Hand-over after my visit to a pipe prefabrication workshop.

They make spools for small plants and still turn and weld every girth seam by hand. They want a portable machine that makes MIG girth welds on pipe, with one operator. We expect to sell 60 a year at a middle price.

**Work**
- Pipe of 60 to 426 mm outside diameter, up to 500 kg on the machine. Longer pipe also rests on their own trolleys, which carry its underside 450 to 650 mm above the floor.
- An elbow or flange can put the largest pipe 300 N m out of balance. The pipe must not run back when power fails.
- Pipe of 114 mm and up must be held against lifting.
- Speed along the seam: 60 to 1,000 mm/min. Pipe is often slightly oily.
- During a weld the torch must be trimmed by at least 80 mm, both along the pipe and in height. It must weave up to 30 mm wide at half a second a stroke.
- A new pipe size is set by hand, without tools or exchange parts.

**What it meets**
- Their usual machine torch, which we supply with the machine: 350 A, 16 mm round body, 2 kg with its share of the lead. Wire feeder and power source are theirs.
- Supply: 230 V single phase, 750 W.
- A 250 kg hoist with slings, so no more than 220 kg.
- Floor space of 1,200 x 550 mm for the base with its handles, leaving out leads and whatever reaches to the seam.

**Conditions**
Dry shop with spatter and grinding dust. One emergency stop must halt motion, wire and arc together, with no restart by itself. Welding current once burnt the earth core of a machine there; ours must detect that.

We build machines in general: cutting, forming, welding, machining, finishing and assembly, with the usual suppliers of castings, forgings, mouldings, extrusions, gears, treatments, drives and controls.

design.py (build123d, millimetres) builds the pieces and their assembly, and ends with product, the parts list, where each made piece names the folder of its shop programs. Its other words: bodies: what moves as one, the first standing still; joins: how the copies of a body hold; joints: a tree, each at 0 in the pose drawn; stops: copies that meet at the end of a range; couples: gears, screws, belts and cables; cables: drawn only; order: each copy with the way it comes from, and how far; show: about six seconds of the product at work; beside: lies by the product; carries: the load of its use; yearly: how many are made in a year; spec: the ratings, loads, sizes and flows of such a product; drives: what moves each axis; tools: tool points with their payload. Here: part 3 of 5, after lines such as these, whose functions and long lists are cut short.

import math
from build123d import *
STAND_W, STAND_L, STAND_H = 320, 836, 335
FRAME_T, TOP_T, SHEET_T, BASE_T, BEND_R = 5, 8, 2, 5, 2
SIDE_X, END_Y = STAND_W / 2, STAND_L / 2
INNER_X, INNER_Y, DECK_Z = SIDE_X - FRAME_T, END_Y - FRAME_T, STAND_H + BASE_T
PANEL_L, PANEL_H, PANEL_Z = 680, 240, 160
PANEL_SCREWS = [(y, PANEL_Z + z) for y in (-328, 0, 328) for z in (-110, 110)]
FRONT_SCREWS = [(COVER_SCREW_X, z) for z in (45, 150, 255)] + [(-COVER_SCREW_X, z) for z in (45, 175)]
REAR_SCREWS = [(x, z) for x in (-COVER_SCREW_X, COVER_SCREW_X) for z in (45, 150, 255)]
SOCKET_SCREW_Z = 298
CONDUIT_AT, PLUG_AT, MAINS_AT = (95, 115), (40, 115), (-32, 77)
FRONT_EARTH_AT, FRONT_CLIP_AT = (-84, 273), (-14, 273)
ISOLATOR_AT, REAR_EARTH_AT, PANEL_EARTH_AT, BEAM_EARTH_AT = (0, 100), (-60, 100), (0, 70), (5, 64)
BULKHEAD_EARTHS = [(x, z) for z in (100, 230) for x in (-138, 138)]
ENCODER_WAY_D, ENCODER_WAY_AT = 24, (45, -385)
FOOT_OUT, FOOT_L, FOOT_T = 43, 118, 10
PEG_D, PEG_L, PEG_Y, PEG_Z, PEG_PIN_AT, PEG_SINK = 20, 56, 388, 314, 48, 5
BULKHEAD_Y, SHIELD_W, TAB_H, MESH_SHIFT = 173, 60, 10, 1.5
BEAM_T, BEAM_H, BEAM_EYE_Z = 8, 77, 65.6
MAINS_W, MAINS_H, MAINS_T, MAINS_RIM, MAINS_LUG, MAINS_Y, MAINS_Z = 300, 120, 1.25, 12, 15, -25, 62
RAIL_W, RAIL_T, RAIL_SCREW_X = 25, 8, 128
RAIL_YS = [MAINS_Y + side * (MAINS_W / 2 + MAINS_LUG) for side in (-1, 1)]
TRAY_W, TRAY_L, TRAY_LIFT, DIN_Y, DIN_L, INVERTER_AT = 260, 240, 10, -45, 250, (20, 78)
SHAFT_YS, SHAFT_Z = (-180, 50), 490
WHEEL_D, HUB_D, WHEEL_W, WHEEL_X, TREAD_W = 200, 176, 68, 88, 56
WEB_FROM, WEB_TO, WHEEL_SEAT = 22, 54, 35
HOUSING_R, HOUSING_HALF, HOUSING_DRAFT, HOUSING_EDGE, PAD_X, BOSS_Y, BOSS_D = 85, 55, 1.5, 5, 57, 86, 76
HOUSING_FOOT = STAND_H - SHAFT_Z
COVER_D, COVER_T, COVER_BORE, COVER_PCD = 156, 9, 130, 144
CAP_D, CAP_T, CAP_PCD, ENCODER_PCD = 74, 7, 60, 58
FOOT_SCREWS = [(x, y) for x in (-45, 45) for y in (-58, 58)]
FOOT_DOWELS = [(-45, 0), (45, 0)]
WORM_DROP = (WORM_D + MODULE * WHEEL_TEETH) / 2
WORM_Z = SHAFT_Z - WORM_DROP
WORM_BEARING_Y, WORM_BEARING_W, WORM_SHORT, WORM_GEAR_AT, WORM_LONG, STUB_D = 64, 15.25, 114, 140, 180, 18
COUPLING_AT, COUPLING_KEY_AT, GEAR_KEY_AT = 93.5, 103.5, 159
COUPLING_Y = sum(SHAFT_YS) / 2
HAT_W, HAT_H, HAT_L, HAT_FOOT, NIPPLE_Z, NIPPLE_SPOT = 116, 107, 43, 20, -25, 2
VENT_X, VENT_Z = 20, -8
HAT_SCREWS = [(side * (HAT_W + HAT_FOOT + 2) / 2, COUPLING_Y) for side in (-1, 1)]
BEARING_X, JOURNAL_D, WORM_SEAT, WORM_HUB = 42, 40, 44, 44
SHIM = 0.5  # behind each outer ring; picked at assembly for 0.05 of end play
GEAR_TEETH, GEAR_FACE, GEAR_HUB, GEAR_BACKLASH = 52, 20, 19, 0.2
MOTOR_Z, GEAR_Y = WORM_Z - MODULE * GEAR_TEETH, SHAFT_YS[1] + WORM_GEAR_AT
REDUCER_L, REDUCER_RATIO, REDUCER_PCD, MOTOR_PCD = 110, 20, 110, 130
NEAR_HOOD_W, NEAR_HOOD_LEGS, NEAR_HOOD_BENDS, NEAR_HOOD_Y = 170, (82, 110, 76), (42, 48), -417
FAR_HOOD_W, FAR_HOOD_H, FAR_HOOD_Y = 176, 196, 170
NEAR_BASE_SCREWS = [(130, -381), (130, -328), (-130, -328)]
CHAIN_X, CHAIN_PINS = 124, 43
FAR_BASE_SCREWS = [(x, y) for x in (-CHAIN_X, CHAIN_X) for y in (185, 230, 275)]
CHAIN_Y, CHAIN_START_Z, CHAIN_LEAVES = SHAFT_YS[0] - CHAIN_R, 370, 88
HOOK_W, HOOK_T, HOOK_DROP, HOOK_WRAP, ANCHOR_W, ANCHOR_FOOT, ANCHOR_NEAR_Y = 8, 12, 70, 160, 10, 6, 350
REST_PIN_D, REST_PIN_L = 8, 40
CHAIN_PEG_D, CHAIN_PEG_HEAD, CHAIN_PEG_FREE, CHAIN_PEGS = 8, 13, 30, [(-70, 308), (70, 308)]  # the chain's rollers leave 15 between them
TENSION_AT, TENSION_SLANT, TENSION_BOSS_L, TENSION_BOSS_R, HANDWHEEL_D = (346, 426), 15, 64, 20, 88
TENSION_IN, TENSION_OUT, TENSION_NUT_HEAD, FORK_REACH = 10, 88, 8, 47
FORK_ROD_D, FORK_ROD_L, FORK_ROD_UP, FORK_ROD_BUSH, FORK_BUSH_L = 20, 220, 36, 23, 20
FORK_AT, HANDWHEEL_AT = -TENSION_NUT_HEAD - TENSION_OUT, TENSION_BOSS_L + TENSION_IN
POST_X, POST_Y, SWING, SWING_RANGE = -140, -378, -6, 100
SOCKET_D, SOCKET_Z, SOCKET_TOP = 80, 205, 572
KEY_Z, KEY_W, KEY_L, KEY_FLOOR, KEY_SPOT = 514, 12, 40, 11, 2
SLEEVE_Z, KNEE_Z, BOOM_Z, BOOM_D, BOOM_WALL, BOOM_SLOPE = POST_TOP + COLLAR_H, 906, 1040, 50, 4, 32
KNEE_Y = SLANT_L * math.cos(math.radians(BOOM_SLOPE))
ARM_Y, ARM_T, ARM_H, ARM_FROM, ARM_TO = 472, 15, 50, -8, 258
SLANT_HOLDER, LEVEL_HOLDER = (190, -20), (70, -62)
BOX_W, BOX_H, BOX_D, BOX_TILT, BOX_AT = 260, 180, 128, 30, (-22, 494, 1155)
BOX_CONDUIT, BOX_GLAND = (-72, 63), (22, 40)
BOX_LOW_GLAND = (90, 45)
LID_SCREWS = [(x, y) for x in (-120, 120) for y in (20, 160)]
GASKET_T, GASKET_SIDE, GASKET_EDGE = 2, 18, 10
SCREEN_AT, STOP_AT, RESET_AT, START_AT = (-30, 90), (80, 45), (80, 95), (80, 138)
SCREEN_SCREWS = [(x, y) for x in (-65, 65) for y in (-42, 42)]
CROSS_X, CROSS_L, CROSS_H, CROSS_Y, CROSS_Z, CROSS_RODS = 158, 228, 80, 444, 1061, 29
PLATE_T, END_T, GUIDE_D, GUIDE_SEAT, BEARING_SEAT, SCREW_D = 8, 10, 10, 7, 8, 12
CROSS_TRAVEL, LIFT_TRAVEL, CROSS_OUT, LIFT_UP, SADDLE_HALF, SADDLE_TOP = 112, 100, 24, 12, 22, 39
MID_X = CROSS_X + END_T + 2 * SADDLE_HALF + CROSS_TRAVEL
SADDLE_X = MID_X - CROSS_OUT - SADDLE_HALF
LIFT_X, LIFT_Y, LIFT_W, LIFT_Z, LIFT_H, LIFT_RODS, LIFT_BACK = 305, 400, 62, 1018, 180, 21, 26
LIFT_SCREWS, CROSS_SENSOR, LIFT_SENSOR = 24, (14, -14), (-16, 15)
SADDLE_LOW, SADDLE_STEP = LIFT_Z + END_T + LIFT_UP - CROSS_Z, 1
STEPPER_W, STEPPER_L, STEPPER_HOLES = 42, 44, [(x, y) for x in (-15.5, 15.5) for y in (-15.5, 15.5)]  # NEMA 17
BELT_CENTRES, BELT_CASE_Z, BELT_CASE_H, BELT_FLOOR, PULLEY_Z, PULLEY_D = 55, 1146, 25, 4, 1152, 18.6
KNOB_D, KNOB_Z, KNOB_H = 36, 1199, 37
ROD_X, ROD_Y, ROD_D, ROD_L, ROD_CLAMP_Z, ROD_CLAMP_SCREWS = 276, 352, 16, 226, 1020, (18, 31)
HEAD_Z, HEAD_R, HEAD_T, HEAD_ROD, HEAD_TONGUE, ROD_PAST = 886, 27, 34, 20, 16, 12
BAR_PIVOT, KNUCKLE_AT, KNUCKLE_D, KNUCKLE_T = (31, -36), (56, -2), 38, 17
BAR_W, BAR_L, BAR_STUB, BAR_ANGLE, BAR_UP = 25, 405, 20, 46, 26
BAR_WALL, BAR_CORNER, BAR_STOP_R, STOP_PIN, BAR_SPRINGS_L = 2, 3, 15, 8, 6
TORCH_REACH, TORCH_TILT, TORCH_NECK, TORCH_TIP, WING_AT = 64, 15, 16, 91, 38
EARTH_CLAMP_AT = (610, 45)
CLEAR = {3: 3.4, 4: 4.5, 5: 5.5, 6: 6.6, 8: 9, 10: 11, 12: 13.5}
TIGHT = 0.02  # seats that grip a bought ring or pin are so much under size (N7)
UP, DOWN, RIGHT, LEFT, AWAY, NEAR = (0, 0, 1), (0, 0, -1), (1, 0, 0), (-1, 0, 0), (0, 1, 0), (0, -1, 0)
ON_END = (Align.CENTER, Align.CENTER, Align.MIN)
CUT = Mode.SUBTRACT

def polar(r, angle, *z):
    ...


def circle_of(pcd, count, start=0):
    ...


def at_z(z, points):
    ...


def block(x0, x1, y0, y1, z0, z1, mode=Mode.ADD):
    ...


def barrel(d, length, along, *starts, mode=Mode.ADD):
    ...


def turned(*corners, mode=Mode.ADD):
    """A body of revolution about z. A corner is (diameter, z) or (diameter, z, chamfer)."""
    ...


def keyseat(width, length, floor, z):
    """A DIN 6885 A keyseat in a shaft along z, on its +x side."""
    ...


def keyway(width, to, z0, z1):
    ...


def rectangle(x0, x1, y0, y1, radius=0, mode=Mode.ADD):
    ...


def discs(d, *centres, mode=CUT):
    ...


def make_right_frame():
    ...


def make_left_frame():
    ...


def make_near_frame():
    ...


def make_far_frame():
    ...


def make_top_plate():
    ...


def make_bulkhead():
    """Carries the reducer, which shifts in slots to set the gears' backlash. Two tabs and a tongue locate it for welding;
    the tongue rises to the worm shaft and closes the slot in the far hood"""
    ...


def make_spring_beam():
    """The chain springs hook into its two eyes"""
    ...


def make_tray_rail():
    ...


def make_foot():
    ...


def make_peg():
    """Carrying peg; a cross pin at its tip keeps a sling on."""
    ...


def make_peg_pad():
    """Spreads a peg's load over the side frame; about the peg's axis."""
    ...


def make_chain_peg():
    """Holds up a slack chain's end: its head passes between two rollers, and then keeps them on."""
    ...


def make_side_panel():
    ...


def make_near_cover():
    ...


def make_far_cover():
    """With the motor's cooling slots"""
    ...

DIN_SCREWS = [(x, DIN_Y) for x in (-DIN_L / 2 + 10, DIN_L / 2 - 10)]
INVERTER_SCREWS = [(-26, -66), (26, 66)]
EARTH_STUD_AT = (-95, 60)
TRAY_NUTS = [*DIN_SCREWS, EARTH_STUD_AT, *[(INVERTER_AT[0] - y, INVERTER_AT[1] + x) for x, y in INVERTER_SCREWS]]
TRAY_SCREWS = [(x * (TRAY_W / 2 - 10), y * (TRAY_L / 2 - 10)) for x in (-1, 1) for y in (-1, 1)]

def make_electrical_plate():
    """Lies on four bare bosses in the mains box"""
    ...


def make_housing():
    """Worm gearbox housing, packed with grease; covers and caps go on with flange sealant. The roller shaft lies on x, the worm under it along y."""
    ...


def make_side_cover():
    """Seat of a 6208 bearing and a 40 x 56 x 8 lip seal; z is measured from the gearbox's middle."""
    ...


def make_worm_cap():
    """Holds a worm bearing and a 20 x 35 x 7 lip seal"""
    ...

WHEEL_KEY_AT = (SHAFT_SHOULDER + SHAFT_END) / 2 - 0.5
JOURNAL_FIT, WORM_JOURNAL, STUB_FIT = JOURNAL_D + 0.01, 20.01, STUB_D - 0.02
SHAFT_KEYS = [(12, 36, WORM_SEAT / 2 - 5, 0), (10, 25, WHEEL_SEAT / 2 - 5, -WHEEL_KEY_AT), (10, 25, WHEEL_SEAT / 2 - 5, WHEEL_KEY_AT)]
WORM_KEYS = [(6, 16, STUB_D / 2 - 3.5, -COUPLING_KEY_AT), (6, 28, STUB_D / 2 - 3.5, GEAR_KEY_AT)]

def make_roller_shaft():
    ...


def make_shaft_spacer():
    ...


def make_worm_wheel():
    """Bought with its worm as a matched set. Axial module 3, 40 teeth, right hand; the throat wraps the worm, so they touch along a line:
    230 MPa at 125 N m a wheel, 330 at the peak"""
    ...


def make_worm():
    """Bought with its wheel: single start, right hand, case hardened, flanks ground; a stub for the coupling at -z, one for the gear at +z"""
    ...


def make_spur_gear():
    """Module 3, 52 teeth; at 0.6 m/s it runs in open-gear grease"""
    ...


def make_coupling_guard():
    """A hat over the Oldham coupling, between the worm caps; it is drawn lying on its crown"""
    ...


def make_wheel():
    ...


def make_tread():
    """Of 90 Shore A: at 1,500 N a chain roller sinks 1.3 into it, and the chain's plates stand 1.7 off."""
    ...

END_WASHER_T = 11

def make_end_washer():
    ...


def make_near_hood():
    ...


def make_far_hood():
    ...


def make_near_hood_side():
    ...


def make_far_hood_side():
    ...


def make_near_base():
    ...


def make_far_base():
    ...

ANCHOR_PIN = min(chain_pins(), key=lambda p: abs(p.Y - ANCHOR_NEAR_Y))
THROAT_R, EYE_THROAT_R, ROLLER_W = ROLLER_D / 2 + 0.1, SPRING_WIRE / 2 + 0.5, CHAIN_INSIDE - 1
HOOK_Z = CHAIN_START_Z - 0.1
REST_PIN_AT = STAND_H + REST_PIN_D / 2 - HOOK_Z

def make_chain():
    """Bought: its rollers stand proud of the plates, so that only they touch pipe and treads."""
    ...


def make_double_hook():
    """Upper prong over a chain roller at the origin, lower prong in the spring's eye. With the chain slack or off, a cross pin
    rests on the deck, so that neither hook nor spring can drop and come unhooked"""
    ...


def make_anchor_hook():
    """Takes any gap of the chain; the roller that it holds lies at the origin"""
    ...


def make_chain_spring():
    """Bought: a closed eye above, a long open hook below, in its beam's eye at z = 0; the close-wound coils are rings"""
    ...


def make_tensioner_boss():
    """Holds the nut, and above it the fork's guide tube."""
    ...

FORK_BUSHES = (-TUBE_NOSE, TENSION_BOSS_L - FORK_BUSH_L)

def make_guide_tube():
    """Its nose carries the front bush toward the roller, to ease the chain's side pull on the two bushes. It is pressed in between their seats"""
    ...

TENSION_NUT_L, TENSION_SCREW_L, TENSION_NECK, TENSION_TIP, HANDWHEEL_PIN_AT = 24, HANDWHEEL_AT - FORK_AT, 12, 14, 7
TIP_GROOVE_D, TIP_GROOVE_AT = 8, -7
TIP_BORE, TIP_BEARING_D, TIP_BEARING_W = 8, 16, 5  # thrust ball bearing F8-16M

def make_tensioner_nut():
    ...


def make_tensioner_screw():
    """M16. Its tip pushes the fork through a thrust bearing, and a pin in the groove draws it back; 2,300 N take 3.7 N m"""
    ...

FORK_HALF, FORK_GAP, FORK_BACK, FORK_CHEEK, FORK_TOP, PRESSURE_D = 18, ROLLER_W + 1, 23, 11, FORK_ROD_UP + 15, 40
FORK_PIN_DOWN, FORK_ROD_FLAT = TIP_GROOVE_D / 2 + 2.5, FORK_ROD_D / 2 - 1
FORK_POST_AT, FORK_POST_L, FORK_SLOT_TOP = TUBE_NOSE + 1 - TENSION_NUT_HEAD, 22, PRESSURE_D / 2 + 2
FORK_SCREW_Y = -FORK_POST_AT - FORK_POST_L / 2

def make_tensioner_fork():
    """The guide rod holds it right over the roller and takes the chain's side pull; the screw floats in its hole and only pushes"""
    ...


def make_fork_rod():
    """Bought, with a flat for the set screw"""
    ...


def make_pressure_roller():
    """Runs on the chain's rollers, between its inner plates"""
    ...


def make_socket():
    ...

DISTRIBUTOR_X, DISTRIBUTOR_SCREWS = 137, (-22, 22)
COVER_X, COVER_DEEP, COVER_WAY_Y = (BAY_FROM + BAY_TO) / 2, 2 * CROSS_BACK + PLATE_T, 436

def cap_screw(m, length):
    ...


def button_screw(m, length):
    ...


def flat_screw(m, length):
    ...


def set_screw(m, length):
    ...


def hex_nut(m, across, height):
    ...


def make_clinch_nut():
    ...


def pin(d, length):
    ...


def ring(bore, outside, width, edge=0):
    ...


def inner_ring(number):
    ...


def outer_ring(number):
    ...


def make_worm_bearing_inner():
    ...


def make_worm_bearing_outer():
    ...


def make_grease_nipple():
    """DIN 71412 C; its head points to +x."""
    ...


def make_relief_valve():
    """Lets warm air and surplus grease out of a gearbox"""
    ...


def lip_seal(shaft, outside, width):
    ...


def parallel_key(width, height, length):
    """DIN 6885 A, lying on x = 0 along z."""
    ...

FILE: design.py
def make_handwheel():
    rim = HANDWHEEL_D / 2 - 5
    with BuildPart() as wheel:
        turned((TENSION_NECK, 0), (30, 0, 1), (30, 24, 2), (TENSION_NECK, 24))
        for way in (60, 180, 300):
            barrel(6, math.hypot(rim - 10, 19), polar(rim - 10, way, 19), polar(10, way, 17))
        with BuildSketch(Plane.XZ), Locations((rim, 36)):
            RegularPolygon(5.2, 10, rotation=9)
        revolve(axis=Axis.Z)
        barrel(4, 30, RIGHT, (-15, 0, HANDWHEEL_PIN_AT), mode=CUT)
    return wheel.part


def make_bar_plug():
    shank = BAR_W - 2 * BAR_WALL + TIGHT
    with BuildPart() as plug:
        with BuildSketch():
            RectangleRounded(BAR_W, BAR_W, BAR_CORNER)
        extrude(amount=3)
        with BuildSketch():
            RectangleRounded(shank, shank, 1.5)
        extrude(amount=-12)
    return plug.part


# ======================================================================== bought drives
def make_reducer_case():
    """z = 0 is the output flange."""
    with BuildPart() as case:
        with BuildSketch():
            RectangleRounded(122, 122, 24)
        extrude(amount=-16)
        with BuildSketch(Plane.XY.offset(-REDUCER_L)):
            RectangleRounded(122, 122, 20)
        extrude(amount=16)
        turned((0, 16 - REDUCER_L), (116, 16 - REDUCER_L), (116, -16), (70, -16), (70, 5, 0.5), (0, 5))
        turned((0, -REDUCER_L), (110, -REDUCER_L), (110, 4 - REDUCER_L), (25.1, 4 - REDUCER_L), (25.1, -75), (100, -75), (100, -40), (25.1, -40), (25.1, 5), (0, 5), mode=CUT)
        barrel(8, 16, UP, *at_z(-REDUCER_L, circle_of(MOTOR_PCD, 4, 45)), mode=CUT)
        barrel(8, 16, DOWN, *at_z(0, circle_of(REDUCER_PCD, 4, 45)), mode=CUT)
    return case.part


def make_worm_coupling():
    """An Oldham coupling, which takes up the offset between the two worms; hubs and disc are one solid"""
    half = (SHAFT_YS[1] - SHAFT_YS[0]) / 2 - COUPLING_AT - 0.2
    with BuildPart() as coupling:
        turned((STUB_D, -half, 0.3), (45, -half, 1), (45, -4), (44, -4), (44, 4), (45, 4), (45, half, 1), (STUB_D, half, 0.3), (STUB_D, 4), (26, 4), (26, -4), (STUB_D, -4))
        keyway(6, STUB_D / 2 + 2.8, -half, half)
    return coupling.part


REDUCER_FACE = GEAR_Y - BULKHEAD_Y
REDUCER_KEY = (6, 28, STUB_D / 2 - 3.5, REDUCER_FACE + GEAR_KEY_AT - WORM_GEAR_AT)


def make_reducer_input():
    """Its clamp hub grips the motor's shaft."""
    with BuildPart() as hub:
        turned((14, 5 - REDUCER_L), (25, 5 - REDUCER_L), (25, -74.9), (32, -74.9), (32, -62), (0, -62), (0, 32 - REDUCER_L), (14, 32 - REDUCER_L))
    return hub.part


def make_reducer_output():
    with BuildPart() as shaft:
        turned((0, -61.9), (32.2, -61.9), (32.2, -74), (96, -74), (96, -40.1), (25, -40.1), (25, REDUCER_FACE), (STUB_FIT, REDUCER_FACE), (STUB_FIT, REDUCER_FACE + 40, 0.5), (0, REDUCER_FACE + 40))
        keyseat(*REDUCER_KEY)
    return shaft.part


MOTOR_L, MOTOR_FLANGE, BRAKE_L = 175, 8, 40


def make_motor_stator():
    """IEC 71, square flange with the B5 spigot and holes at z = 0, terminal box on +x."""
    with BuildPart() as stator:
        turned((0, -MOTOR_L), (116, -MOTOR_L, 4), (116, 0), (109.97, 0), (109.97, 3.5), (0, 3.5))
        with BuildSketch():
            RectangleRounded(122, 122, 20)
            discs(CLEAR[8], *circle_of(MOTOR_PCD, 4, 45))
        extrude(amount=-MOTOR_FLANGE)
        with Locations((0, 0, -MOTOR_L + 15)), PolarLocations(61, 20):
            Box(12, 3, MOTOR_L - 40, align=ON_END)
        block(50, 108, -42, 42, -125, -41)
        turned((0, -MOTOR_L), (14.1, -MOTOR_L), (14.1, -135.1), (70, -135.1), (70, -44.9), (14.1, -44.9), (14.1, 4), (0, 4), mode=CUT)
    return stator.part


def make_motor_rotor():
    with BuildPart() as rotor:
        turned((0, -MOTOR_L - 30), (14, -MOTOR_L - 30), (14, -135), (69.4, -135), (69.4, -45), (14, -45), (14, 30), (0, 30))
    return rotor.part


def make_motor_brake():
    with BuildPart() as brake:
        turned((14.2, -BRAKE_L), (86, -BRAKE_L, 2), (86, -10), (100, -10), (100, 0), (14.2, 0))
    return brake.part


def make_motor_fan():
    """The cowl with its separately fed fan."""
    with BuildPart() as fan:
        turned((116, 10), (119, 10), (119, -90, 8), (0, -90), (0, -60), (116, -60))
        barrel(22, 30, UP, *at_z(-90, circle_of(70, 8)), mode=CUT)
    return fan.part


def make_encoder_case():
    with BuildPart() as case:
        turned((WORM_JOURNAL + 1, 0), (48, 0), (48, 34, 2), (26.1, 34), (26.1, 3), (WORM_JOURNAL + 1, 3))
        with BuildSketch():
            SlotCenterToCenter(ENCODER_PCD, 10)
            discs(30, (0, 0))
            discs(CLEAR[3], *circle_of(ENCODER_PCD, 2))
        extrude(amount=2)
    return case.part


def make_encoder_hub():
    with BuildPart() as hub:
        turned((19.9, 3.1), (26, 3.1), (26, 34.1), (32, 34.1), (32, 42), (19.9, 42))
    return hub.part


STEPPER_CAP, STEPPER_TIES = 9, circle_of(44, 4, 45)


def stepper_outline(corner):
    with BuildSketch() as outline:
        Rectangle(STEPPER_W, STEPPER_W)
        chamfer(outline.vertices(), corner)
    return outline.sketch


def make_stepper_frame():
    """NEMA 17: the two end bells and their tie bolts."""
    with BuildPart() as frame:
        extrude(stepper_outline(4), -STEPPER_L)
        block(-30, 30, -30, 30, STEPPER_CAP - STEPPER_L, -STEPPER_CAP, CUT)
        barrel(3, STEPPER_L - 2 * STEPPER_CAP, DOWN, *at_z(-STEPPER_CAP, STEPPER_TIES))
        barrel(21.97, 2, UP, (0, 0, 0))
        barrel(5.05, STEPPER_L, DOWN, (0, 0, 2), mode=CUT)
        barrel(3, 5, DOWN, *at_z(0, STEPPER_HOLES), mode=CUT)
    return frame.part


def make_stepper_stator():
    with BuildPart() as stator:
        extrude(Pos(0, 0, -STEPPER_CAP) * stepper_outline(5.5), 2 * STEPPER_CAP - STEPPER_L)
        barrel(3, STEPPER_L, DOWN, *at_z(0, STEPPER_TIES), mode=CUT)
        barrel(22.2, STEPPER_L, DOWN, (0, 0, 0), mode=CUT)
    return stator.part


def make_stepper_rotor():
    low, high = STEPPER_CAP + 0.1 - STEPPER_L, -STEPPER_CAP - 0.1
    with BuildPart() as rotor:
        turned((0, 3 - STEPPER_L), (5, 3 - STEPPER_L), (5, low), (22, low), (22, high), (5, high), (5, 24, 0.3), (0, 24))
    return rotor.part


BEARING_SINK = BEARING_SEAT - SHIM - 7
CROSS_SCREW_L = MID_X - CROSS_X - END_T + 2 * BEARING_SINK
LIFT_SCREW_L, LIFT_SCREW_Z = LIFT_H - 2 * END_T + 2 * BEARING_SINK, LIFT_Z + END_T - BEARING_SINK


def make_ball_screw():
    with BuildPart() as screw:
        turned((0, -7), (8, -7, 0.4), (8, 0), (SCREW_D, 0), (SCREW_D, CROSS_SCREW_L), (8, CROSS_SCREW_L), (8, CROSS_SCREW_L + 32, 0.4), (0, CROSS_SCREW_L + 32))
    return screw.part


def make_lead_screw():
    step, top = PULLEY_Z - LIFT_SCREW_Z, KNOB_Z + KNOB_H - 1 - LIFT_SCREW_Z
    with BuildPart() as screw:
        turned((0, -7), (8, -7, 0.4), (8, 0), (SCREW_D, 0), (SCREW_D, step), (10, step), (10, LIFT_SCREW_L), (8, LIFT_SCREW_L), (8, top, 0.4), (0, top))
    return screw.part


def make_shaft_coupling():
    """A flexible beam coupling with clamp hubs, 8 to 5."""
    with BuildPart() as coupling:
        slits = [corner for z in (9, 12, 15) for corner in ((19, z), (13, z), (13, z + 1), (19, z + 1))]
        turned((8, 0), (19, 0, 0.5), *slits, (19, 25, 0.5), (5, 25), (5, 14), (8, 14))
    return coupling.part


def pulley(bore):
    """GT2, 30 teeth, with a clamp hub."""
    with BuildPart() as wheel:
        turned((bore, 0), (21.5, 0), (21.5, 1), (PULLEY_D, 1), (PULLEY_D, 8), (21.5, 8), (21.5, 9), (17, 9), (17, 16), (bore, 16))
    return wheel.part


def make_belt():
    with BuildPart() as belt:
        with BuildSketch(), Locations((BELT_CENTRES / 2, 0)):
            SlotCenterToCenter(BELT_CENTRES, PULLEY_D + 2.4)
            SlotCenterToCenter(BELT_CENTRES, PULLEY_D, mode=CUT)
        extrude(amount=6)
    return belt.part


def make_limit_switch():
    with BuildPart() as switch:
        turned((0, -22), (5, -22), (5, 0, 0.3), (0, 0))
    return switch.part


# ======================================================================== bought electrics and welding gear
def gland(m, bore, length):
    """Its thread points to -z."""
    with BuildPart() as body:
        turned((bore, -9), (m, -9), (m, 0), (m + 3, 0), (m + 3, length, 2), (bore, length))
        with BuildSketch():
            RegularPolygon(m / 2 + 2.5, 6, major_radius=False)
            Circle(bore / 2, mode=CUT)
        extrude(amount=4)
    return body.part


def grommet(hole, bore, wall, lip):
    """The wall lies in its groove, from z = 0 up."""
    with BuildPart() as body:
        turned((bore, -lip), (hole + 2 * lip, -lip, 0.5), (hole + 2 * lip, 0), (hole, 0), (hole, wall), (hole + 2 * lip, wall), (hole + 2 * lip, wall + lip, 0.5), (bore, wall + lip))
    return body.part


def panel_nut(m):
    return hex_nut(m, m + 5, 4)


def make_earth_stud():
    with BuildPart() as earth:
        turned((0, 0), (4, 0), (4, 12, 0.45), (0, 12))
    return earth.part


def make_feeder_plug():
    """Panel socket M20 with its seven-pole plug in it."""
    with BuildPart() as plug:
        turned((0, -14), (20, -14), (20, 0), (27, 0), (27, 3), (20, 3), (20, 7), (25, 7, 1), (25, 20, 1), (19, 20), (19, 42), (22, 42), (22, 52, 1), (0, 52))
    return plug.part


def operator(head, height, depth):
    """A 22 mm button or switch."""
    with BuildPart() as button:
        turned((0, -depth), (20, -depth), (20, -14), (22, -14), (22, 0), (29, 0), (29, 5), (20, 7), (20, height - 9), (head, height - 8), (head, height, 3), (0, height))
    return button.part


def make_touch_screen():
    with BuildPart() as screen:
        with BuildSketch():
            RectangleRounded(140, 94, 4)
        extrude(amount=8)
        block(-59, 59, -36.5, 36.5, -28, 0)
        block(-48, 48, -27, 27, 7, 8, CUT)
        barrel(3, 6, UP, *at_z(0, SCREEN_SCREWS), mode=CUT)
    return screen.part


def make_distributor():
    with BuildPart() as box:
        block(-15, 15, -16, 16, 0, 20)
        block(-15, 15, -28, 28, 0, 4)
        barrel(CLEAR[4], 4, UP, *[(0, y, 0) for y in DISTRIBUTOR_SCREWS], mode=CUT)
    return box.part


LID_SEAL = 2
MAINS_TOP = MAINS_H - MAINS_T - LID_SEAL
MAINS_LID_SCREWS = [(x * (MAINS_W / 2 - 7), y * (MAINS_W / 2 - 7)) for x in (-1, 1) for y in (-1, 1)]
RAIL_SCREWS = [(x, y - MAINS_Y) for x in (-RAIL_SCREW_X, RAIL_SCREW_X) for y in RAIL_YS]
MAINS_EARTH_AT, MAINS_EARTH_BOSS = (-100, MAINS_W / 2, 45), 8
# Each lead's gland: thread, x, z, and -1 for the near wall or 1 for the far one
MAINS_WAYS = {"cord": (16, -94, 52, -1), "from isolator": (16, -62, 66, 1), "motor": (16, 102, 96, -1), "feeder": (16, 58, 62, -1),
              "to isolator": (16, -92, 80, 1), "encoder": (12, 52, 96, -1), "brake": (12, 76, 96, -1), "control": (20, 93, 62, -1)}


def make_mains_box():
    """Bought, and drilled for its glands. It keeps scale, dust and water from the 230 V gear, and draws out through a side window"""
    half, inside = MAINS_W / 2, MAINS_W / 2 - MAINS_T
    with BuildPart() as box:
        block(-half, half, -half, half, 0, MAINS_TOP)
        block(-inside, inside, -inside, inside, MAINS_T, MAINS_TOP - MAINS_T, CUT)
        block(MAINS_RIM - half, half - MAINS_RIM, MAINS_RIM - half, half - MAINS_RIM, MAINS_T, MAINS_TOP, CUT)
        for x, y in RAIL_SCREWS:
            block(x - 12, x + 12, math.copysign(half, y), y + math.copysign(10, y), 0, SHEET_T)
        barrel(12, TRAY_LIFT, UP, *at_z(0, TRAY_SCREWS))
        barrel(10, 10, DOWN, *at_z(MAINS_TOP, MAINS_LID_SCREWS))
        barrel(12, MAINS_EARTH_BOSS, AWAY, MAINS_EARTH_AT)
        barrel(CLEAR[5], SHEET_T, UP, *at_z(0, RAIL_SCREWS), mode=CUT)
        barrel(5, 8.5, DOWN, *at_z(TRAY_LIFT, TRAY_SCREWS), *at_z(MAINS_TOP, MAINS_LID_SCREWS), mode=CUT)
        barrel(4, MAINS_EARTH_BOSS, AWAY, MAINS_EARTH_AT, mode=CUT)
        for m, x, z, wall in MAINS_WAYS.values():
            barrel(m + 0.3, MAINS_T, (0, wall, 0), (x, wall * inside, z), mode=CUT)
    return box.part


def make_mains_lid():
    half = MAINS_W / 2
    with BuildPart() as lid:
        block(-half, half, -half, half, 0, LID_SEAL + MAINS_T)
        block(MAINS_RIM - half, half - MAINS_RIM, MAINS_RIM - half, half - MAINS_RIM, 0, LID_SEAL, CUT)
        barrel(CLEAR[5], LID_SEAL + MAINS_T, UP, *at_z(0, MAINS_LID_SCREWS), mode=CUT)
    return lid.part


DIN_H, MONITOR_WAY_Z = 7.5, 40


def make_din_rail():
    """Top-hat rail 35 x 7.5, EN 60715."""
    with BuildPart() as rail:
        block(-DIN_L / 2, DIN_L / 2, -17.5, 17.5, DIN_H - 1, DIN_H)
        block(-DIN_L / 2, DIN_L / 2, -13.5, 13.5, 0, DIN_H)
        block(-DIN_L / 2, DIN_L / 2, -12.5, 12.5, 1, DIN_H, CUT)
        barrel(CLEAR[4], 1, UP, *[(x, 0, 0) for x, _ in DIN_SCREWS], mode=CUT)
    return rail.part


def rail_device(width, length, shoulder, height, bore=0):
    """It clips on the rail; its terminals are on its shoulders."""
    with BuildPart() as device:
        block(-width / 2, width / 2, -length / 2, length / 2, 3, shoulder)
        block(-width / 2, width / 2, -22, 22, shoulder, height)
        block(-width, width, -17.5, 17.5, DIN_H - 1, DIN_H, CUT)
        block(-width, width, -15, 15, 0, DIN_H, CUT)
        barrel(6, 4, DOWN, *[(x * width / 4, y * (length / 4 + 11), shoulder) for x in (-1, 1) for y in (-1, 1)], mode=CUT)
        if bore:
            barrel(bore, length, AWAY, (0, -length / 2, MONITOR_WAY_Z), mode=CUT)
    return device.part


def make_inverter():
    """It gives its heat to the plate that it stands on."""
    with BuildPart() as inverter:
        block(-34, 34, -72, 72, 0, 3)
        block(-34, 34, -58, 58, 3, 98)
        block(-22, 22, -5, 45, 98, 102)
        barrel(CLEAR[4], 3, UP, *at_z(0, INVERTER_SCREWS), mode=CUT)
    return inverter.part


TORCH_GRIP, TORCH_BOOT, TORCH_TOP = 22, 98, 130


def make_torch_neck():
    with BuildPart() as neck:
        turned((0, 6 - TORCH_TIP), (10, 6 - TORCH_TIP), (10, -TORCH_TIP), (13, -TORCH_TIP), (15.5, -74), (15.5, -44), (14, -42), (14, -20), (0, -20))
    return neck.part


def make_torch_body():
    with BuildPart() as body:
        turned((0, -20), (TORCH_NECK, -20), (TORCH_NECK, TORCH_GRIP), (0, TORCH_GRIP))
    return body.part


def make_torch_handle():
    ribs = [corner for z in range(62, 92, 8) for corner in ((26, z), (23.5, z + 2), (26, z + 4))]
    with BuildPart() as handle:
        turned((0, TORCH_GRIP), (19, TORCH_GRIP), (29, 34), (29, 56), *ribs, (25, TORCH_BOOT), (0, TORCH_BOOT))
    return handle.part


def make_torch_boot():
    with BuildPart() as boot:
        turned((0, TORCH_BOOT), (23, TORCH_BOOT), (19, TORCH_TOP), (0, TORCH_TOP))
    return boot.part


EARTH_R = 36


def make_earth_drum():
    """The rotary earth clamp, lying with its axis along z."""
    with BuildPart() as drum:
        turned((0, 0), (2 * EARTH_R, 0, 4), (2 * EARTH_R, 56, 6), (0, 56))
    return drum.part


def make_earth_jaw():
    with BuildPart() as jaw:
        block(-22, 22, -EARTH_R, 6, -68, 0)
        block(-23, 23, -24, -10, -69, -34, CUT)
    return jaw.part


def make_earth_screw():
    with BuildPart() as screw:
        block(-14, 14, 6, 26, -50, -4)
        barrel(12, 26, AWAY, (0, 24, -30))
        barrel(7, 84, (0, 0.5, -0.87), (0, 30, -6))
        with Locations((0, 72, -78)):
            Sphere(12)
    return screw.part


def make_earth_lug():
    with BuildPart() as lug:
        block(-5, 5, EARTH_R, EARTH_R + 50, 12, 30)
        barrel(19, 50, AWAY, (0, EARTH_R + 48, 21))
    return lug.part


def lead_plug(d, length):
    with BuildPart() as plug:
        turned((0, 0), (0.55 * d, 0), (0.6 * d, length / 3), (d, length / 2), (d, length - 12, 2), (0.4 * d, length - 12), (0.4 * d, length), (0, length))
    return plug.part


def make_tag():
    with BuildPart() as tag:
        with BuildSketch(Plane.XZ):
            rectangle(-27, 27, -80, 0, 4)
        extrude(amount=0.5, both=True)
    return tag.part


# ======================================================================== places
def on(point, out, x=None):
    """A place whose z points that way."""
    return Location(Plane(point, x, out) if x else Plane(point, z_dir=out))


def spots(place, points, z=0, flip=False):
    return [place * Pos(x, y, z) * Rot(180 * flip, 0, 0) for x, y in points]


def placed(piece, places):
    return [place * piece for place in places]


def within(outer, inner):
    return [a * b for a in outer for b in inner]


HERE, FLIP = Location(), Rot(180, 0, 0)
BOTH_ENDS = [HERE, FLIP]
across_x = lambda x: on((x, 0, 0), RIGHT, AWAY)  # a plate drawn in (y, z)
across_y = lambda y: on((0, y, 0), NEAR, RIGHT)  # a plate drawn in (x, z)

SIDE_PANELS = [across_x(SIDE_X) * Pos(0, PANEL_Z), across_x(-SIDE_X) * Pos(0, PANEL_Z) * Rot(0, 180, 0)]
NEAR_COVER, FAR_COVER = across_y(-END_Y), across_y(END_Y) * Rot(0, 180, 0)
FEET = [place for y in (-END_Y, END_Y - FOOT_L) for place in (Pos(SIDE_X, y, 0), Pos(-SIDE_X, y, FOOT_T) * Rot(0, 180, 0))]
PEGS = [on((INNER_X, -PEG_Y, PEG_Z), RIGHT, DOWN), on((INNER_X, PEG_Y, PEG_Z), RIGHT, DOWN), on((-INNER_X, PEG_Y, PEG_Z), LEFT, DOWN), on((POST_X - SOCKET_D / 2 + PEG_SINK, POST_Y, PEG_Z), LEFT, DOWN)]
PEG_PADS = [on((SIDE_X, -PEG_Y, PEG_Z), RIGHT, AWAY), on((SIDE_X, PEG_Y, PEG_Z), RIGHT, AWAY), on((-SIDE_X, PEG_Y, PEG_Z), LEFT, NEAR)]
MAINS_BOX = Pos(0, MAINS_Y, MAINS_Z)
MAINS_LID, TRAY = MAINS_BOX * Pos(0, 0, MAINS_TOP), MAINS_BOX * Pos(0, 0, TRAY_LIFT + SHEET_T)
INVERTER = TRAY * Pos(*INVERTER_AT, 0) * Rot(0, 0, 90)
WAY_IN = {lead: MAINS_BOX * on((x, wall * MAINS_W / 2, z), (0, wall, 0)) for lead, (_, x, z, wall) in MAINS_WAYS.items()}
ways_in = lambda m, offset=HERE: [WAY_IN[lead] * offset for lead in MAINS_WAYS if MAINS_WAYS[lead][0] == m]
INSIDE = Pos(0, 0, -MAINS_T) * FLIP
DEVICE_XS = {"Earth monitor": -94, "Breaker": -62, "Contactor": -19, "Power supply": 29, "Terminal block": 80}
DEVICES = {"Earth monitor": (22, 80, 62, 80), "Breaker": (36, 84, 52, 76), "Contactor": (45, 78, 62, 90), "Power supply": (45, 90, 80, 92), "Terminal block": (52, 64, 38, 48)}

GEARBOXES = [Pos(0, SHAFT_YS[0], SHAFT_Z) * Rot(0, 0, 180), Pos(0, SHAFT_YS[1], SHAFT_Z)]
AXLES, WORMS = within(GEARBOXES, [on((0, 0, 0), RIGHT, DOWN)]), within(GEARBOXES, [on((0, 0, -WORM_DROP), AWAY, DOWN)])
AXLE_ENDS, WORM_ENDS = within(AXLES, BOTH_ENDS), within(WORMS, BOTH_ENDS)
COVERS, CAPS, WHEELS = within(AXLE_ENDS, [Rot(0, 0, 90)]), within(WORM_ENDS, [Pos(0, 0, BOSS_Y)]), within(AXLE_ENDS, [Pos(0, 0, WHEEL_X)])
ENCODER = CAPS[0] * Pos(0, 0, CAP_T)
NIPPLES = within(GEARBOXES, [on((0, NIPPLE_SPOT - HOUSING_R, NIPPLE_Z), NEAR, UP)])
VENTS = within(GEARBOXES, [on((VENT_X, NIPPLE_SPOT - HOUSING_R, VENT_Z), NEAR, UP)])
REDUCER = on((0, BULKHEAD_Y, MOTOR_Z), AWAY, RIGHT)
MOTOR, OUTPUT = REDUCER * Pos(0, 0, -REDUCER_L), on((0, BULKHEAD_Y, MOTOR_Z), AWAY, UP) * Rot(0, 0, 180 / GEAR_TEETH)
GEARS = [WORMS[1] * Pos(0, 0, WORM_GEAR_AT), OUTPUT * Pos(0, 0, REDUCER_FACE)]

SIDES = (1, -1)
TENSIONERS = [on((side * CHAIN_X, *TENSION_AT), (0, *polar(1, TENSION_SLANT)), LEFT) for side in SIDES]  # z runs out along the screw, y up
BOSSES = [TENSIONERS[0] * Pos(0, 0, TENSION_BOSS_L) * Rot(0, 180, 0), TENSIONERS[1]]
FORKS, HANDWHEELS = within(TENSIONERS, [on((0, 0, FORK_AT), AWAY, LEFT)]), within(TENSIONERS, [Pos(0, 0, HANDWHEEL_AT)])
PRESSURE_AXES = within(FORKS, [on((0, -FORK_REACH, 0), RIGHT)])
GUIDE_TUBES, TIP_BEARINGS = within(TENSIONERS, [Pos(0, FORK_ROD_UP, 0)]), within(TENSIONERS, [Pos(0, 0, FORK_AT - TENSION_TIP)])

POST = Pos(POST_X, POST_Y, 0)
BOOM = POST * Rot(0, 0, SWING)
POST_KEY = POST * on((0, SOCKET_D / 2 - KEY_SPOT, KEY_Z), NEAR, UP)
SLANT, LEVEL = BOOM * on((0, 0, KNEE_Z), (0, *polar(1, BOOM_SLOPE)), (0, *polar(1, BOOM_SLOPE + 90))), BOOM * on((0, KNEE_Y, BOOM_Z), AWAY, UP)
HOLDERS = [tube * Pos(0, 0, along) * Rot(0, 0, way) for tube, (along, way) in ((SLANT, SLANT_HOLDER), (LEVEL, LEVEL_HOLDER))]
BOX = BOOM * on(BOX_AT, (0, *polar(1, BOX_TILT)), RIGHT)
PANEL = BOX * Pos(0, 0, BOX_D + GASKET_T)
BOX_CONDUIT_AT, BOX_GLANDS = BOX * on((*BOX_CONDUIT, 0), DOWN), [BOX * on((*BOX_GLAND, 0), DOWN), BOX * on((BOX_LOW_GLAND[0], BOX_H, BOX_LOW_GLAND[1]), AWAY)]
CONDUIT_GLANDS = [NEAR_COVER * Pos(*CONDUIT_AT, SHEET_T), BOX_CONDUIT_AT]
MAINS_GLAND, FEEDER_PLUG, ISOLATOR = NEAR_COVER * Pos(*MAINS_AT, SHEET_T), NEAR_COVER * Pos(*PLUG_AT, SHEET_T), FAR_COVER * Pos(*ISOLATOR_AT, SHEET_T)
BUTTONS = [*spots(PANEL, (STOP_AT, START_AT, RESET_AT), SHEET_T), ISOLATOR]
BEHIND = Pos(0, 0, -SHEET_T) * FLIP

EARTH_SCREWS = [TRAY * Pos(*EARTH_STUD_AT, 0), MAINS_BOX * on(MAINS_EARTH_AT, AWAY, RIGHT) * Pos(0, 0, MAINS_EARTH_BOSS), *spots(across_y(BULKHEAD_Y), BULKHEAD_EARTHS),
                across_y(CHAIN_Y - BEAM_T / 2) * Pos(*BEAM_EARTH_AT, 0)]
EARTH_STUDS = [cover * Pos(*at, 0) * FLIP for cover, at in ((FAR_COVER, REAR_EARTH_AT), (NEAR_COVER, FRONT_EARTH_AT), *[(panel, PANEL_EARTH_AT) for panel in SIDE_PANELS])]
EARTH_POINTS, LEAD_CLIP = EARTH_SCREWS + EARTH_STUDS, NEAR_COVER * Pos(*FRONT_CLIP_AT, 0) * FLIP

CROSS_BASE = BOOM * on((CROSS_X, ARM_Y, CROSS_Z), NEAR, RIGHT)
cross_station = lambda x, way: BOOM * on((x, CROSS_Y, CROSS_Z), (way, 0, 0), (0, 0, -way))
CROSS_END, CROSS_MID, CROSS_PLATE = cross_station(CROSS_X + END_T, 1), cross_station(MID_X, -1), cross_station(CROSS_X + CROSS_L - END_T, -1)
COUPLING_COVER = BOOM * on((COVER_X, ARM_Y, CROSS_Z - CROSS_H / 2 - SHEET_T), UP, NEAR)
SPATTER_SHIELD = BOOM * Pos(CROSS_X, ARM_Y, CROSS_Z - CROSS_H / 2 - SHEET_T)
SADDLE = BOOM * Pos(SADDLE_X, CROSS_Y, CROSS_Z)
LIFT = BOOM * Pos(LIFT_X, LIFT_Y, 0)
LIFT_PLATE = LIFT * on((0, -LIFT_BACK, LIFT_Z), NEAR, RIGHT)
LIFT_ENDS = [LIFT * on((0, 0, LIFT_Z + END_T), UP, LEFT), LIFT * on((0, 0, LIFT_Z + LIFT_H - END_T), DOWN, RIGHT)]
BELT_CASE = LIFT * Pos(BELT_CENTRES, 0, BELT_CASE_Z)
STEPPERS = [CROSS_PLATE * Pos(0, 0, -END_T), BELT_CASE]
SLIDE_BEARINGS = within([CROSS_END, CROSS_MID, *LIFT_ENDS], [Pos(0, 0, SHIM - BEARING_SEAT)])
SWITCH_SINK = 0.2  # each switch trips 0.8 before its stop
LIMITS = [*within([CROSS_END, CROSS_MID], [Pos(*CROSS_SENSOR, -SWITCH_SINK)]), *within(LIFT_ENDS, [Pos(*LIFT_SENSOR, -SWITCH_SINK)])]
SLIDE_BUSHES = [*[SADDLE * on((x, 0, z), RIGHT) for x in (-SADDLE_HALF, SADDLE_HALF - 20) for z in (-CROSS_RODS, CROSS_RODS)],
                *[LIFT * Pos(x, 0, CROSS_Z + z) for x, z in ((-LIFT_RODS, SADDLE_LOW), (LIFT_RODS, SADDLE_LOW), (-LIFT_RODS, SADDLE_TOP - 20))]]
DISTRIBUTOR = CROSS_BASE * Pos(DISTRIBUTOR_X, 0, 0) * FLIP

ROD_CLAMP, ROD = BOOM * Pos(ROD_X, ROD_Y, ROD_CLAMP_Z), BOOM * Pos(ROD_X, ROD_Y, HEAD_Z - ROD_PAST)
HEAD = BOOM * on((ROD_X, ROD_Y + HEAD_ROD, HEAD_Z), NEAR, RIGHT)
BAR_CLAMP = HEAD * Pos(*BAR_PIVOT, HEAD_T) * Rot(0, 0, BAR_ANGLE)
BAR = BAR_CLAMP * on((BAR_STUB + 1, 0, BAR_UP), LEFT, AWAY)
KNUCKLE = HEAD * Pos(*KNUCKLE_AT, HEAD_TONGUE) * Rot(0, 0, TORCH_TILT)
TORCH = KNUCKLE * on((TORCH_REACH, 0, KNUCKLE_T / 2), AWAY, RIGHT)
EARTH_CLAMP = on((*EARTH_CLAMP_AT, EARTH_R), polar(1, 20, 0), polar(1, 110, 0))
TORCH_PLUG, RETURN_PLUG = on((-560, -430, 22), LEFT), on((-520, -570, 16), LEFT)
MAINS_PLUG, TRIGGER_PLUGS = on((-200, -690, 19), polar(1, 215, 0)), [on((-470, y, 12), LEFT) for y in (-620, -660)]
TAG = BOOM * Pos(0, 400, 915) * Rot(0, 0, 62)

if __name__ == "__main__":
    m4_flat, m5_button, m4_button, m5_set = flat_screw(4, 16), button_screw(5, 8), button_screw(4, 8), set_screw(5, 6)
    assembly = Compound(children=[
        across_x(-SIDE_X) * make_left_frame(),  # Left frame-1
        across_x(INNER_X) * make_right_frame(),  # Right frame-1
        across_y(-INNER_Y) * make_near_frame(),  # Near frame-1
        across_y(END_Y) * make_far_frame(),  # Far frame-1
        Pos(0, 0, STAND_H - TOP_T) * make_top_plate(),  # Top plate-1
        across_y(BULKHEAD_Y + FRAME_T) * make_bulkhead(),  # Bulkhead-1
        across_y(CHAIN_Y + BEAM_T / 2) * make_spring_beam(),  # Spring beam-1
        *placed(make_tray_rail(), [Pos(0, y, MAINS_Z) for y in RAIL_YS]),  # Tray rail
        *placed(make_foot(), FEET),  # Foot
        *placed(make_peg_pad(), PEG_PADS),  # Peg pad
        *placed(make_chain_peg(), [on((x, INNER_Y, z), AWAY) for x, z in CHAIN_PEGS]),  # Chain peg
        *placed(make_peg(), PEGS),  # Peg
        *placed(pin(10, 22), within(PEGS, [on((PEG_D / 2 - 14, 0, PEG_PIN_AT), RIGHT)])),  # Peg pin
        POST * Pos(0, 0, SOCKET_Z) * make_socket(),  # Socket-1
        *placed(make_side_panel(), SIDE_PANELS),  # Side panel
        *placed(m5_button, [p for panel in SIDE_PANELS for p in spots(panel * Pos(0, -PANEL_Z), PANEL_SCREWS, SHEET_T)]),  # Panel screw
        NEAR_COVER * make_near_cover(),  # Near cover-1
        FAR_COVER * make_far_cover(),  # Far cover-1
        *placed(m5_button, spots(NEAR_COVER, [*FRONT_SCREWS, (POST_X, SOCKET_SCREW_Z)], SHEET_T) + spots(FAR_COVER, REAR_SCREWS, SHEET_T)),  # End screw

        *placed(make_housing(), GEARBOXES),  # Housing
        *placed(pin(8, 20), [p for box in GEARBOXES for p in spots(box, FOOT_DOWELS, HOUSING_FOOT - 8)]),  # Housing dowel
        *placed(cap_screw(10, 25), [p for box in GEARBOXES for p in spots(box, FOOT_SCREWS, HOUSING_FOOT - TOP_T, True)]),  # Housing screw
        *placed(make_grease_nipple(), NIPPLES),  # Grease nipple
        *placed(make_relief_valve(), VENTS),  # Relief valve
        *placed(make_side_cover(), COVERS),  # Side cover
        *placed(cap_screw(6, 20), [p for cover in COVERS for p in spots(cover, circle_of(COVER_PCD, 6), PAD_X + COVER_T)]),  # Cover screw
        *placed(lip_seal(40, 56, 8), within(AXLE_ENDS, [Pos(0, 0, 64)])),  # Roller seal
        *placed(outer_ring(6208), within(AXLE_ENDS, [Pos(0, 0, BEARING_X)])),  # Roller bearing outer
        *placed(inner_ring(6208), within(AXLE_ENDS, [Pos(0, 0, BEARING_X)])),  # Roller bearing inner
        *placed(ring(70, 79.9, SHIM), within(AXLE_ENDS, [Pos(0, 0, BEARING_X + 18)])),  # Roller shim
        *placed(make_roller_shaft(), AXLES),  # Roller shaft
        *placed(make_shaft_spacer(), within(AXLES, [Pos(0, 0, -BEARING_X)])),  # Shaft spacer
        *placed(make_worm_wheel(), AXLES),  # Worm wheel
        *placed(parallel_key(12, 8, 36), within(AXLES, [Pos(SHAFT_KEYS[0][2], 0, 0)])),  # Worm wheel key
        *placed(parallel_key(10, 8, 25), within(AXLE_ENDS, [Pos(SHAFT_KEYS[1][2], 0, WHEEL_KEY_AT)])),  # Wheel key
        *placed(make_wheel(), WHEELS),  # Wheel
        *placed(make_tread(), WHEELS),  # Tread
        *placed(make_end_washer(), within(WHEELS, [Pos(0, 0, WEB_TO)])),  # End washer
        *placed(flat_screw(12, 30), within(WHEELS, [Pos(0, 0, WEB_TO + END_WASHER_T)])),  # Wheel screw
        *placed(make_worm(), WORMS),  # Worm
        *placed(make_worm_bearing_outer(), within(WORM_ENDS, [Pos(0, 0, WORM_BEARING_Y)])),  # Worm bearing outer
        *placed(make_worm_bearing_inner(), within(WORM_ENDS, [Pos(0, 0, WORM_BEARING_Y)])),  # Worm bearing inner
        *placed(ring(37, 46.9, SHIM), within(WORM_ENDS, [Pos(0, 0, WORM_BEARING_Y + WORM_BEARING_W)])),  # Worm shim
        *placed(make_worm_cap(), CAPS),  # Worm cap
        *placed(lip_seal(20, 35, 7), CAPS),  # Worm seal
        *placed(cap_screw(6, 16), [p for cap in CAPS for p in spots(cap, circle_of(CAP_PCD, 4, 45), CAP_T)]),  # Cap screw
        *placed(parallel_key(6, 6, 16), within(WORMS, [Pos(WORM_KEYS[0][2], 0, -COUPLING_KEY_AT)])),  # Coupling key
        on((0, COUPLING_Y, WORM_Z), AWAY, DOWN) * make_worm_coupling(),  # Worm coupling-1
        Pos(0, COUPLING_Y, STAND_H + HAT_H) * FLIP * make_coupling_guard(),  # Coupling guard-1
        *placed(m5_button, spots(HERE, HAT_SCREWS, STAND_H + SHEET_T)),  # Guard screw
        *placed(make_spur_gear(), GEARS),  # Spur gear
        *placed(parallel_key(6, 6, 28), within(GEARS, [Pos(REDUCER_KEY[2], 0, GEAR_KEY_AT - WORM_GEAR_AT)])),  # Gear key
        *placed(set_screw(6, 12), within(GEARS, [on((0, STUB_FIT / 2 + 12, GEAR_FACE + GEAR_HUB / 2), AWAY)])),  # Gear set screw
        ENCODER * make_encoder_case(),  # Encoder case-1
        ENCODER * make_encoder_hub(),  # Encoder hub-1
        *placed(cap_screw(3, 8), spots(ENCODER, circle_of(ENCODER_PCD, 2), 2)),  # Encoder screw
        Pos(*ENCODER_WAY_AT, STAND_H - TOP_T) * grommet(ENCODER_WAY_D, 16, TOP_T, 2),  # Deck grommet-1
        REDUCER * make_reducer_case(),  # Reducer case-1
        OUTPUT * make_reducer_output(),  # Reducer output-1
        REDUCER * make_reducer_input(),  # Reducer input-1
        *placed(cap_screw(8, 20), spots(MOTOR, circle_of(MOTOR_PCD, 4, 45), -MOTOR_FLANGE, True)),  # Motor screw
        MOTOR * make_motor_stator(),  # Motor stator-1
        MOTOR * make_motor_rotor(),  # Motor rotor-1
        MOTOR * Pos(0, 0, -MOTOR_L) * make_motor_brake(),  # Motor brake-1
        MOTOR * Pos(0, 0, -MOTOR_L) * make_motor_fan(),  # Motor fan-1
        *placed(ring(8.4, 16, 1.6), spots(REDUCER, circle_of(REDUCER_PCD, 4, 45), FRAME_T)),  # Reducer washer
        *placed(cap_screw(8, 20), spots(REDUCER, circle_of(REDUCER_PCD, 4, 45), FRAME_T + 1.6)),  # Reducer screw

        Pos(0, 0, STAND_H) * make_near_base(),  # Near base-1
        on((0, NEAR_HOOD_Y, DECK_Z), AWAY, UP) * make_near_hood(),  # Near hood-1
        *placed(make_near_hood_side(), [on((x, NEAR_HOOD_Y, DECK_Z), LEFT, UP) for x in (NEAR_HOOD_W / 2, SHEET_T - NEAR_HOOD_W / 2)]),  # Near hood side
        Pos(0, 0, STAND_H) * make_far_base(),  # Far base-1
        on((0, FAR_HOOD_Y, DECK_Z), AWAY, UP) * make_far_hood(),  # Far hood-1
        *placed(make_far_hood_side(), [on((x, FAR_HOOD_Y, DECK_Z), LEFT, UP) for x in (FAR_HOOD_W / 2, BASE_T - FAR_HOOD_W / 2)]),  # Far hood side
        *placed(flat_screw(6, 12), spots(HERE, NEAR_BASE_SCREWS + FAR_BASE_SCREWS, DECK_Z)),  # Hood screw
        *placed(make_chain(), [Pos(side * CHAIN_X, 0, 0) for side in SIDES]),  # Chain
        *placed(make_double_hook(), [across_x(side * CHAIN_X - HOOK_T / 2) * Pos(CHAIN_Y, HOOK_Z) for side in SIDES]),  # Double hook
        *placed(ring(5, REST_PIN_D, REST_PIN_L, 0.5), [across_x(side * CHAIN_X - REST_PIN_L / 2) * Pos(CHAIN_Y, HOOK_Z + REST_PIN_AT) for side in SIDES]),  # Rest pin
        *placed(make_chain_spring(), [Pos(side * CHAIN_X, CHAIN_Y, BEAM_EYE_Z - 0.1) * Rot(0, 0, 180) for side in SIDES]),  # Chain spring
        *placed(make_anchor_hook(), [across_x(side * CHAIN_X - HOOK_T / 2) * Pos(ANCHOR_PIN.Y, ANCHOR_PIN.Z) for side in SIDES]),  # Anchor hook
        *placed(make_tensioner_boss(), BOSSES),  # Tensioner boss
        *placed(make_guide_tube(), GUIDE_TUBES),  # Guide tube
        *placed(ring(FORK_ROD_D + 0.04, FORK_ROD_BUSH, FORK_BUSH_L, 0.4), within(GUIDE_TUBES, [Pos(0, 0, z) for z in FORK_BUSHES])),  # Fork rod bush
        *placed(make_tensioner_nut(), TENSIONERS),  # Tensioner nut
        *placed(make_tensioner_screw(), within(TENSIONERS, [Pos(0, 0, FORK_AT)])),  # Tensioner screw
        *placed(ring(TIP_BORE, TIP_BEARING_D - 0.2, TIP_BEARING_W / 2, 0.3), within(TIP_BEARINGS, [FLIP])),  # Tip bearing inner
        *placed(ring(TIP_BORE + 0.2, TIP_BEARING_D, TIP_BEARING_W / 2, 0.3), within(TIP_BEARINGS, [Pos(0, 0, -TIP_BEARING_W)])),  # Tip bearing outer
        *placed(make_handwheel(), HANDWHEELS),  # Handwheel
        *placed(pin(4, 30), within(HANDWHEELS, [on((-15, 0, HANDWHEEL_PIN_AT), RIGHT)])),  # Handwheel pin
        *placed(make_tensioner_fork(), FORKS),  # Tensioner fork
        *placed(pin(4, 2 * FORK_HALF), within(FORKS, [on((-FORK_HALF, TIP_GROOVE_AT, FORK_PIN_DOWN), RIGHT)])),  # Fork pin
        *placed(make_fork_rod(), within(FORKS, [on((0, -FORK_POST_AT - FORK_POST_L, FORK_ROD_UP), AWAY, RIGHT)])),  # Fork rod
        *placed(set_screw(8, 10), within(FORKS, [on((FORK_ROD_FLAT + 10, FORK_SCREW_Y, FORK_ROD_UP), RIGHT)])),  # Fork set screw
        *placed(pin(12, 2 * FORK_HALF), within(PRESSURE_AXES, [Pos(0, 0, -FORK_HALF)])),  # Roller axle
        *placed(make_pressure_roller(), PRESSURE_AXES),  # Pressure roller
        *placed(ring(12.05, 14, ROLLER_W, 0.25), within(PRESSURE_AXES, [Pos(0, 0, -ROLLER_W / 2)])),  # Roller bush

        MAINS_BOX * make_mains_box(),  # Mains box-1
        MAINS_LID * make_mains_lid(),  # Mains lid-1
        *placed(button_screw(5, 10), spots(MAINS_BOX, RAIL_SCREWS, SHEET_T) + spots(MAINS_LID, MAINS_LID_SCREWS, LID_SEAL + MAINS_T)),  # Mains box screw
        TRAY * Pos(0, 0, -SHEET_T) * make_electrical_plate(),  # Electrical plate-1
        *placed(m5_button, spots(TRAY, TRAY_SCREWS)),  # Tray screw
        *placed(make_clinch_nut(), spots(TRAY, TRAY_NUTS, -SHEET_T, True) + spots(PANEL, LID_SCREWS, -SHEET_T - GASKET_T, True)),  # Clinch nut
        TRAY * Pos(0, DIN_Y, 0) * make_din_rail(),  # DIN rail-1
        TRAY * Pos(DEVICE_XS["Earth monitor"], DIN_Y, 0) * rail_device(*DEVICES["Earth monitor"], bore=10),  # Earth monitor-1
        TRAY * Pos(DEVICE_XS["Breaker"], DIN_Y, 0) * rail_device(*DEVICES["Breaker"]),  # Breaker-1
        TRAY * Pos(DEVICE_XS["Contactor"], DIN_Y, 0) * rail_device(*DEVICES["Contactor"]),  # Contactor-1
        TRAY * Pos(DEVICE_XS["Power supply"], DIN_Y, 0) * rail_device(*DEVICES["Power supply"]),  # Power supply-1
        TRAY * Pos(DEVICE_XS["Terminal block"], DIN_Y, 0) * rail_device(*DEVICES["Terminal block"]),  # Terminal block-1
        INVERTER * make_inverter(),  # Inverter-1
        *placed(m4_button, spots(TRAY, DIN_SCREWS, 1) + spots(INVERTER, INVERTER_SCREWS, 3) + within(EARTH_SCREWS, [Pos(0, 0, 2)])),  # Device screw
        *placed(ring(4.3, 8, 1), EARTH_POINTS),  # Toothed washer
        *placed(ring(4.3, 10, 1), within(EARTH_POINTS, [Pos(0, 0, 1)])),  # Earth terminal
        *placed(make_earth_stud(), within([*EARTH_STUDS, LEAD_CLIP], [Pos(0, 0, -SHEET_T)])),  # Earth stud
        *placed(hex_nut(4, 7, 3.2), within([*EARTH_STUDS, LEAD_CLIP], [Pos(0, 0, 2)])),  # Earth nut
